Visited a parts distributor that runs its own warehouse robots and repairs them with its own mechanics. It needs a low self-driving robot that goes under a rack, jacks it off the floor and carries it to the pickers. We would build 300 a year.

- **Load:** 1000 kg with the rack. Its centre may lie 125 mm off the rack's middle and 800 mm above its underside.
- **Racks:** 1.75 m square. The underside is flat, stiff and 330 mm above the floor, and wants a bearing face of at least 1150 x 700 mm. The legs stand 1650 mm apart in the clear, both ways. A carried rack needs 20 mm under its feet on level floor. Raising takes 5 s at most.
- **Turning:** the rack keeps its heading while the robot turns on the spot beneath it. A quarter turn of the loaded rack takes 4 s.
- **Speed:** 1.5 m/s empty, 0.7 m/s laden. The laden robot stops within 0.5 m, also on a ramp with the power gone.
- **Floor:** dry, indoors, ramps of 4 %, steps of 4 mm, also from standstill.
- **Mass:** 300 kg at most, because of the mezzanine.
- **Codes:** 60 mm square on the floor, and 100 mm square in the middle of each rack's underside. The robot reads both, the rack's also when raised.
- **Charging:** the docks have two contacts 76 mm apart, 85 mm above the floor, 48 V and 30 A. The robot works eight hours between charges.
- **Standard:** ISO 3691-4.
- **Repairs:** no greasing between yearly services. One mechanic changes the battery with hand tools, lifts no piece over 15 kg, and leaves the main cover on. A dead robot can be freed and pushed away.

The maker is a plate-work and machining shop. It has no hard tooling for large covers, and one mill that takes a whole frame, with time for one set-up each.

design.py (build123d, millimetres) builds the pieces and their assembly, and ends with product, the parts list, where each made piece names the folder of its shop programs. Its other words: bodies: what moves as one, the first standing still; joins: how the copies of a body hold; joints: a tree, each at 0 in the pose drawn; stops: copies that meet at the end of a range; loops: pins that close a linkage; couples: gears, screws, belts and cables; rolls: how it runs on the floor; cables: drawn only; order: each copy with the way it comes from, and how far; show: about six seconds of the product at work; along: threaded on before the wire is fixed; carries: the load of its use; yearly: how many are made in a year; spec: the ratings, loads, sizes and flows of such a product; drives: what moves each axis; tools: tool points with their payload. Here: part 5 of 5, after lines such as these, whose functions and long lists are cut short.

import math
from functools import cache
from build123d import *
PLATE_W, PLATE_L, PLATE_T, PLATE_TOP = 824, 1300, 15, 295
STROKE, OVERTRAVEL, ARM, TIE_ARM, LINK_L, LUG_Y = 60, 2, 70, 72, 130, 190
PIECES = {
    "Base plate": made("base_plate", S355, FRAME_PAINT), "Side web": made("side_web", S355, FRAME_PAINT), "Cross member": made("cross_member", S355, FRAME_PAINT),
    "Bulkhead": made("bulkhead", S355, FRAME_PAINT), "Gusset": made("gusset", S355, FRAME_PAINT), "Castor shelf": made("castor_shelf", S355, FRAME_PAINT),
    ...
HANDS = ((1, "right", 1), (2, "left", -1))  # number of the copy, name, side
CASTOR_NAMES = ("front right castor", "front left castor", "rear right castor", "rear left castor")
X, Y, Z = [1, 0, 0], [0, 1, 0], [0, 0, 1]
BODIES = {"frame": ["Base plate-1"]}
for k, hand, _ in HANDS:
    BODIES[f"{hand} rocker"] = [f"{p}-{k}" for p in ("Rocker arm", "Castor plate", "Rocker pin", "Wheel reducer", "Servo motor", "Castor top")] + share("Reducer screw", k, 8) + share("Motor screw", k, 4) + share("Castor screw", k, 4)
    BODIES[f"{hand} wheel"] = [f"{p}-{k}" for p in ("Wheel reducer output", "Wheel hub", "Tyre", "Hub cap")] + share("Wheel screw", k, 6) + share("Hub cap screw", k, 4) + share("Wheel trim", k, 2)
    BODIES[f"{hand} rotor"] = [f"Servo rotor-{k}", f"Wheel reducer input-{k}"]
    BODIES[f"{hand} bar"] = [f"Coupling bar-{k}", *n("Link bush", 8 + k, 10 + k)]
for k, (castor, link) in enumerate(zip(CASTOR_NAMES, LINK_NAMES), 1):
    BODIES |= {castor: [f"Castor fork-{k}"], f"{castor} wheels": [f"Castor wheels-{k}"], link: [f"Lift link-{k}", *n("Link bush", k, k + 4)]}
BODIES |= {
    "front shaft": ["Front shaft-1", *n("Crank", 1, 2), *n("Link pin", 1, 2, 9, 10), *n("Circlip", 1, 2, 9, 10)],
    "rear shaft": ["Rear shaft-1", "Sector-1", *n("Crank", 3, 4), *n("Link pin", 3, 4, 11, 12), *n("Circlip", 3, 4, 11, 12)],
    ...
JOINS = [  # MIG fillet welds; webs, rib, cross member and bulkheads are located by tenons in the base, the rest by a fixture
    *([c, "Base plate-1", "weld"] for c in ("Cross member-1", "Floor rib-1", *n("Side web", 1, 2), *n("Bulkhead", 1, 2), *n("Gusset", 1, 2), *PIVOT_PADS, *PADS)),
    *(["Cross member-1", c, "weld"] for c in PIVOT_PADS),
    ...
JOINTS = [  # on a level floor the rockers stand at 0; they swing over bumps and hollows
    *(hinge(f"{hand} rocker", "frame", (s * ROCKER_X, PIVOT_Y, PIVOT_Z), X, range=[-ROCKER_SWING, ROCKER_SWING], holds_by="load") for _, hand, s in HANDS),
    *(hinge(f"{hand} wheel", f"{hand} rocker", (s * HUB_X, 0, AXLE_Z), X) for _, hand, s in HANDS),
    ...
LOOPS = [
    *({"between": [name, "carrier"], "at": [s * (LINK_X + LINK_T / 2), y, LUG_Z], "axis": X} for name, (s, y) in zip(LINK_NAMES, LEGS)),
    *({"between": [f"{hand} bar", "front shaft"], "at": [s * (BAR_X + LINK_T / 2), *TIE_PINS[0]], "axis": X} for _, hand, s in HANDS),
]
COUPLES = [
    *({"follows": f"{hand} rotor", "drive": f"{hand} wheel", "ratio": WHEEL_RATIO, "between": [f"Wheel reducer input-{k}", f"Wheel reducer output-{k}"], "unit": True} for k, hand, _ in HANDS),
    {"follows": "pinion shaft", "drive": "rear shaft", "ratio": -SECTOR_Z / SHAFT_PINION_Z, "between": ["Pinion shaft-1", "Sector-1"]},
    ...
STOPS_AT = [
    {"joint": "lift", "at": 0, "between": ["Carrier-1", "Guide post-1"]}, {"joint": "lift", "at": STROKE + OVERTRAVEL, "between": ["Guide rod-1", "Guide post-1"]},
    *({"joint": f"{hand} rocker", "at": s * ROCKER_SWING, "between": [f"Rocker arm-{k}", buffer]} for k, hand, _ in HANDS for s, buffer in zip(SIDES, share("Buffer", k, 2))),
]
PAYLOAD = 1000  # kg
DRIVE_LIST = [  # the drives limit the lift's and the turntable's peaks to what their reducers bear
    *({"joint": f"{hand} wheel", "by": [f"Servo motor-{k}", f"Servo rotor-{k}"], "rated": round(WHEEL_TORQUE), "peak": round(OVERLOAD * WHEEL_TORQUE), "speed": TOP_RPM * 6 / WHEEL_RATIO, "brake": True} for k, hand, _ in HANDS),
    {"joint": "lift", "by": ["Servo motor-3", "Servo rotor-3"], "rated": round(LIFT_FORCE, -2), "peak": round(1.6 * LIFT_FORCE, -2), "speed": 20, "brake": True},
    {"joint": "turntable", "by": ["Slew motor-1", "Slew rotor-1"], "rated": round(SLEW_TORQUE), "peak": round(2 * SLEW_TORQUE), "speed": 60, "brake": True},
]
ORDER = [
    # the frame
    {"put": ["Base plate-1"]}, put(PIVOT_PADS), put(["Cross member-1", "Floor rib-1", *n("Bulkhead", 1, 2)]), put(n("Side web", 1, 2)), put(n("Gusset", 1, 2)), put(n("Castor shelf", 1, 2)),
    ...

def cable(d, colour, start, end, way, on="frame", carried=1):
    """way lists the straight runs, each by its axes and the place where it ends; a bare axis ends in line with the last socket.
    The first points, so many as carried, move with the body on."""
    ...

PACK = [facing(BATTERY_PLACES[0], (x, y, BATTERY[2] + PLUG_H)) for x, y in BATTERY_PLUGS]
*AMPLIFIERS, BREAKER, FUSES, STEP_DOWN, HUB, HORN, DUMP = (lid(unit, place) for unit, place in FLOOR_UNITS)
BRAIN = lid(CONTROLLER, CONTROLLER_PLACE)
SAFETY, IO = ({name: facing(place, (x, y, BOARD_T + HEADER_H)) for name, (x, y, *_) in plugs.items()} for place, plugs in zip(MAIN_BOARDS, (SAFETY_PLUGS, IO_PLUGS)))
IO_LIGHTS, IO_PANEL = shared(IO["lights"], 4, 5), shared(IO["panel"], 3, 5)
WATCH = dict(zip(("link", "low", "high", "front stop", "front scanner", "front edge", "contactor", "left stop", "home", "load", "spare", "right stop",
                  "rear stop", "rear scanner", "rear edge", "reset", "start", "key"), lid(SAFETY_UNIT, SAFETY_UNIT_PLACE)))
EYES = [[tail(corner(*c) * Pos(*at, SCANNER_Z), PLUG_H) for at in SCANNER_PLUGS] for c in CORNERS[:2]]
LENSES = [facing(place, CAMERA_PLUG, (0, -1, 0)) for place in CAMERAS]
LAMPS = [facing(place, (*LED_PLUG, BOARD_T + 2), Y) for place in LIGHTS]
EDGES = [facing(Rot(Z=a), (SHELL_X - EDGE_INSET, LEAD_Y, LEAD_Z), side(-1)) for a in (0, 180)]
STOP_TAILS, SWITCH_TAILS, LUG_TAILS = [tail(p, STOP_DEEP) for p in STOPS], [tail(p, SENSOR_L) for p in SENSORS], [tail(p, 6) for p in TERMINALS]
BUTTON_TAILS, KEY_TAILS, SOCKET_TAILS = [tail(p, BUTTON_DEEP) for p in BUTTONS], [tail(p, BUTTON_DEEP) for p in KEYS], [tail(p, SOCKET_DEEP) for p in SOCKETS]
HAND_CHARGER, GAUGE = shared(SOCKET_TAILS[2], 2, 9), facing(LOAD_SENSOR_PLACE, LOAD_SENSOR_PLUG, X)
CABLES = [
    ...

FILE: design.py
    cable(4, "grey", PACK[3], IO["battery"], "z228 x236.2 z152.9 y-468 x60 y-432 z200 x y z"),
    cable(4, "black", IO["hub"], HUB[0], "z188 y-548 z137 x y z"),
    cable(5, "blue", BRAIN[4], HUB[1], "z221 x44 z155 y-552 x z116 y z"),
    cable(5, "blue", SOCKET_TAILS[0], BRAIN[2], "y-568 z155 y-532 x y-460 z230 y z"),
    cable(5, "grey", SOCKET_TAILS[1], BRAIN[3], "y-560 x z188 y-464 z221 y z"),
    cable(5, "blue", EYES[0][0], HUB[5], "z137 x250 y360 z174.2 y310 y244,x239.6 y-570 x135 z136 y x z"),
    cable(5, "blue", EYES[1][0], HUB[2], "z145 y-588 x90 z114 y x z"),
    cable(5, "blue", LENSES[0], HUB[3], "y-105 x50 y-272 z107 x16 z143 y x z"),
    cable(5, "blue", LENSES[1], HUB[4], "y-95 z139 y-464 z107 x y z"),
    # stop circuit
    cable(7, "yellow", SAFETY["safety controller"], WATCH["link"], "z221 y-444 x-68 y x z"),
    cable(4, "yellow", STOP_TAILS[0], WATCH["right stop"], "x280 z167 y z209 x z"),
    cable(4, "yellow", STOP_TAILS[1], WATCH["left stop"], "x-306 z165 y-451 x30 y z213 x z"),
    cable(4, "yellow", STOP_TAILS[2], WATCH["rear stop"], "y-577 z162 x-130 y-546 z209 x,y z"),
    cable(4, "yellow", STOP_TAILS[3], WATCH["front stop"], "y575 z180.1 x-295 y270 x-237.3 y-372 y-405,z195.2 y-437.3 x29 y-464 x60 z220 x,y z"),
    cable(4, "yellow", EDGES[0], WATCH["front edge"], "x398 z178.8 y250 x239.6 y z209 x z"),
    cable(4, "yellow", EDGES[1], WATCH["rear edge"], "x-398 z146 y x-232 z215 x z"),
    cable(5, "yellow", EYES[0][1], WATCH["front scanner"], "z143 x250 y419 z179.2 y382 y319,x235 y-431 z214 y x z"),
    cable(5, "yellow", EYES[1][1], WATCH["rear scanner"], "z146 x-225 y-491 z215 x y z"),
    cable(4, "yellow", BREAKER[1], WATCH["contactor"], "z155 x56 y z209 x z"),
    cable(4, "yellow", BUTTON_TAILS[1], WATCH["reset"], "y-576 z175 x65 y-546 z209 x,y z"),
    cable(4, "yellow", KEY_TAILS[2], WATCH["key"], "y-572 z158 x212 y z212 x z"),
    cable(5, "yellow", BUTTON_TAILS[2], SAFETY["brake button"], "y-568 z197 x y z"),
    cable(4, "yellow", BUTTON_TAILS[3], WATCH["start"], "y-585 z144 y-542 z220 y-499 x y z"),
    cable(4, "yellow", GAUGE, WATCH["load"], "x62 z166 y-60 y-290,x56 y-471 z228 x y z"),
    cable(4, "yellow", SWITCH_TAILS[0], WATCH["low"], "x-300 z173.6 y130 x-239.4 y-372 y-405,z187 y-439.4 x-94 y z228 x z"),
    cable(4, "yellow", SWITCH_TAILS[1], WATCH["high"], "x-288 z177.6 y150 x-240.7 y-372 y-405,z191 y-440.7 x-37 y-466 x64 z216 x,y z"),
    cable(4, "yellow", SWITCH_TAILS[2], WATCH["home"], "z168 x-101.5 y42 z51.5 y-67 x28 z179 y-396 z227 y-479 x y z", "carrier", 7),
    # panel, lights and loudspeaker
    cable(4, "grey", BUTTON_TAILS[0], IO_PANEL[0], "y-560 z200 x y z"),
    cable(4, "grey", KEY_TAILS[0], IO_PANEL[1], "y-564 x60 z194 x y z"),
    cable(4, "grey", KEY_TAILS[1], IO_PANEL[2], "y-560 x z188 y z"),
    cable(4, "white", LAMPS[0], IO_LIGHTS[2], "z95 y540 x250 z132 y460 y383,x260 z174.2 x235 y z203 x z"),
    cable(4, "white", LAMPS[1], IO_LIGHTS[0], "z95 y-570 z153 x z186 y z"),
    cable(4, "white", LAMPS[2], IO_LIGHTS[3], "z160 x z186 y z"),
    cable(4, "white", LAMPS[3], IO_LIGHTS[1], "z173.6 x-285 y300 x-235.2 y-372 y-405,z187 y-435.2 x y z"),
    cable(4, "grey", HORN[0], IO["loudspeaker"], "z156 x-259 y440 y350,z177.6 y300 x-233.9 y-372 y-405,z191 y-433.9 x y z"),
]

product = {
    "name": "Jacking warehouse robot, 1000 kg",
    "yearly": 300,
    "pieces": PIECES, "bodies": BODIES, "joins": JOINS, "joints": JOINTS, "loops": LOOPS, "couples": COUPLES, "stops": STOPS_AT, "drives": DRIVE_LIST,
    "tools": [{"on": "Top plate-1", "at": [0, 0, PLATE_TOP], "payload_kg": PAYLOAD}],
    "rolls": {"along": Y, "wheels": [[f"{hand} wheel", f"Tyre-{k}"] for k, hand, _ in HANDS] + [[f"{name} wheels", f"Castor wheels-{k}"] for k, name in enumerate(CASTOR_NAMES, 1)]},
    "carries": [{"on": ["Top plate-1"], "newtons": round(PAYLOAD * 9.81)}],
    "cables": CABLES,
    "order": ORDER,
    "show": [{"light": True, "seconds": 0.5}, {"move": {"roll": 500}, "seconds": 1.5}, {"move": {"lift": STROKE}, "seconds": 1.5}, {"move": {"turntable": 180}, "seconds": 2},
             {"move": {"lift": 0}, "seconds": 1}],
    "spec": {"grams": 260000, "size": [1341, 863, PLATE_TOP], "volts": 48, "run_hours": 8},
}
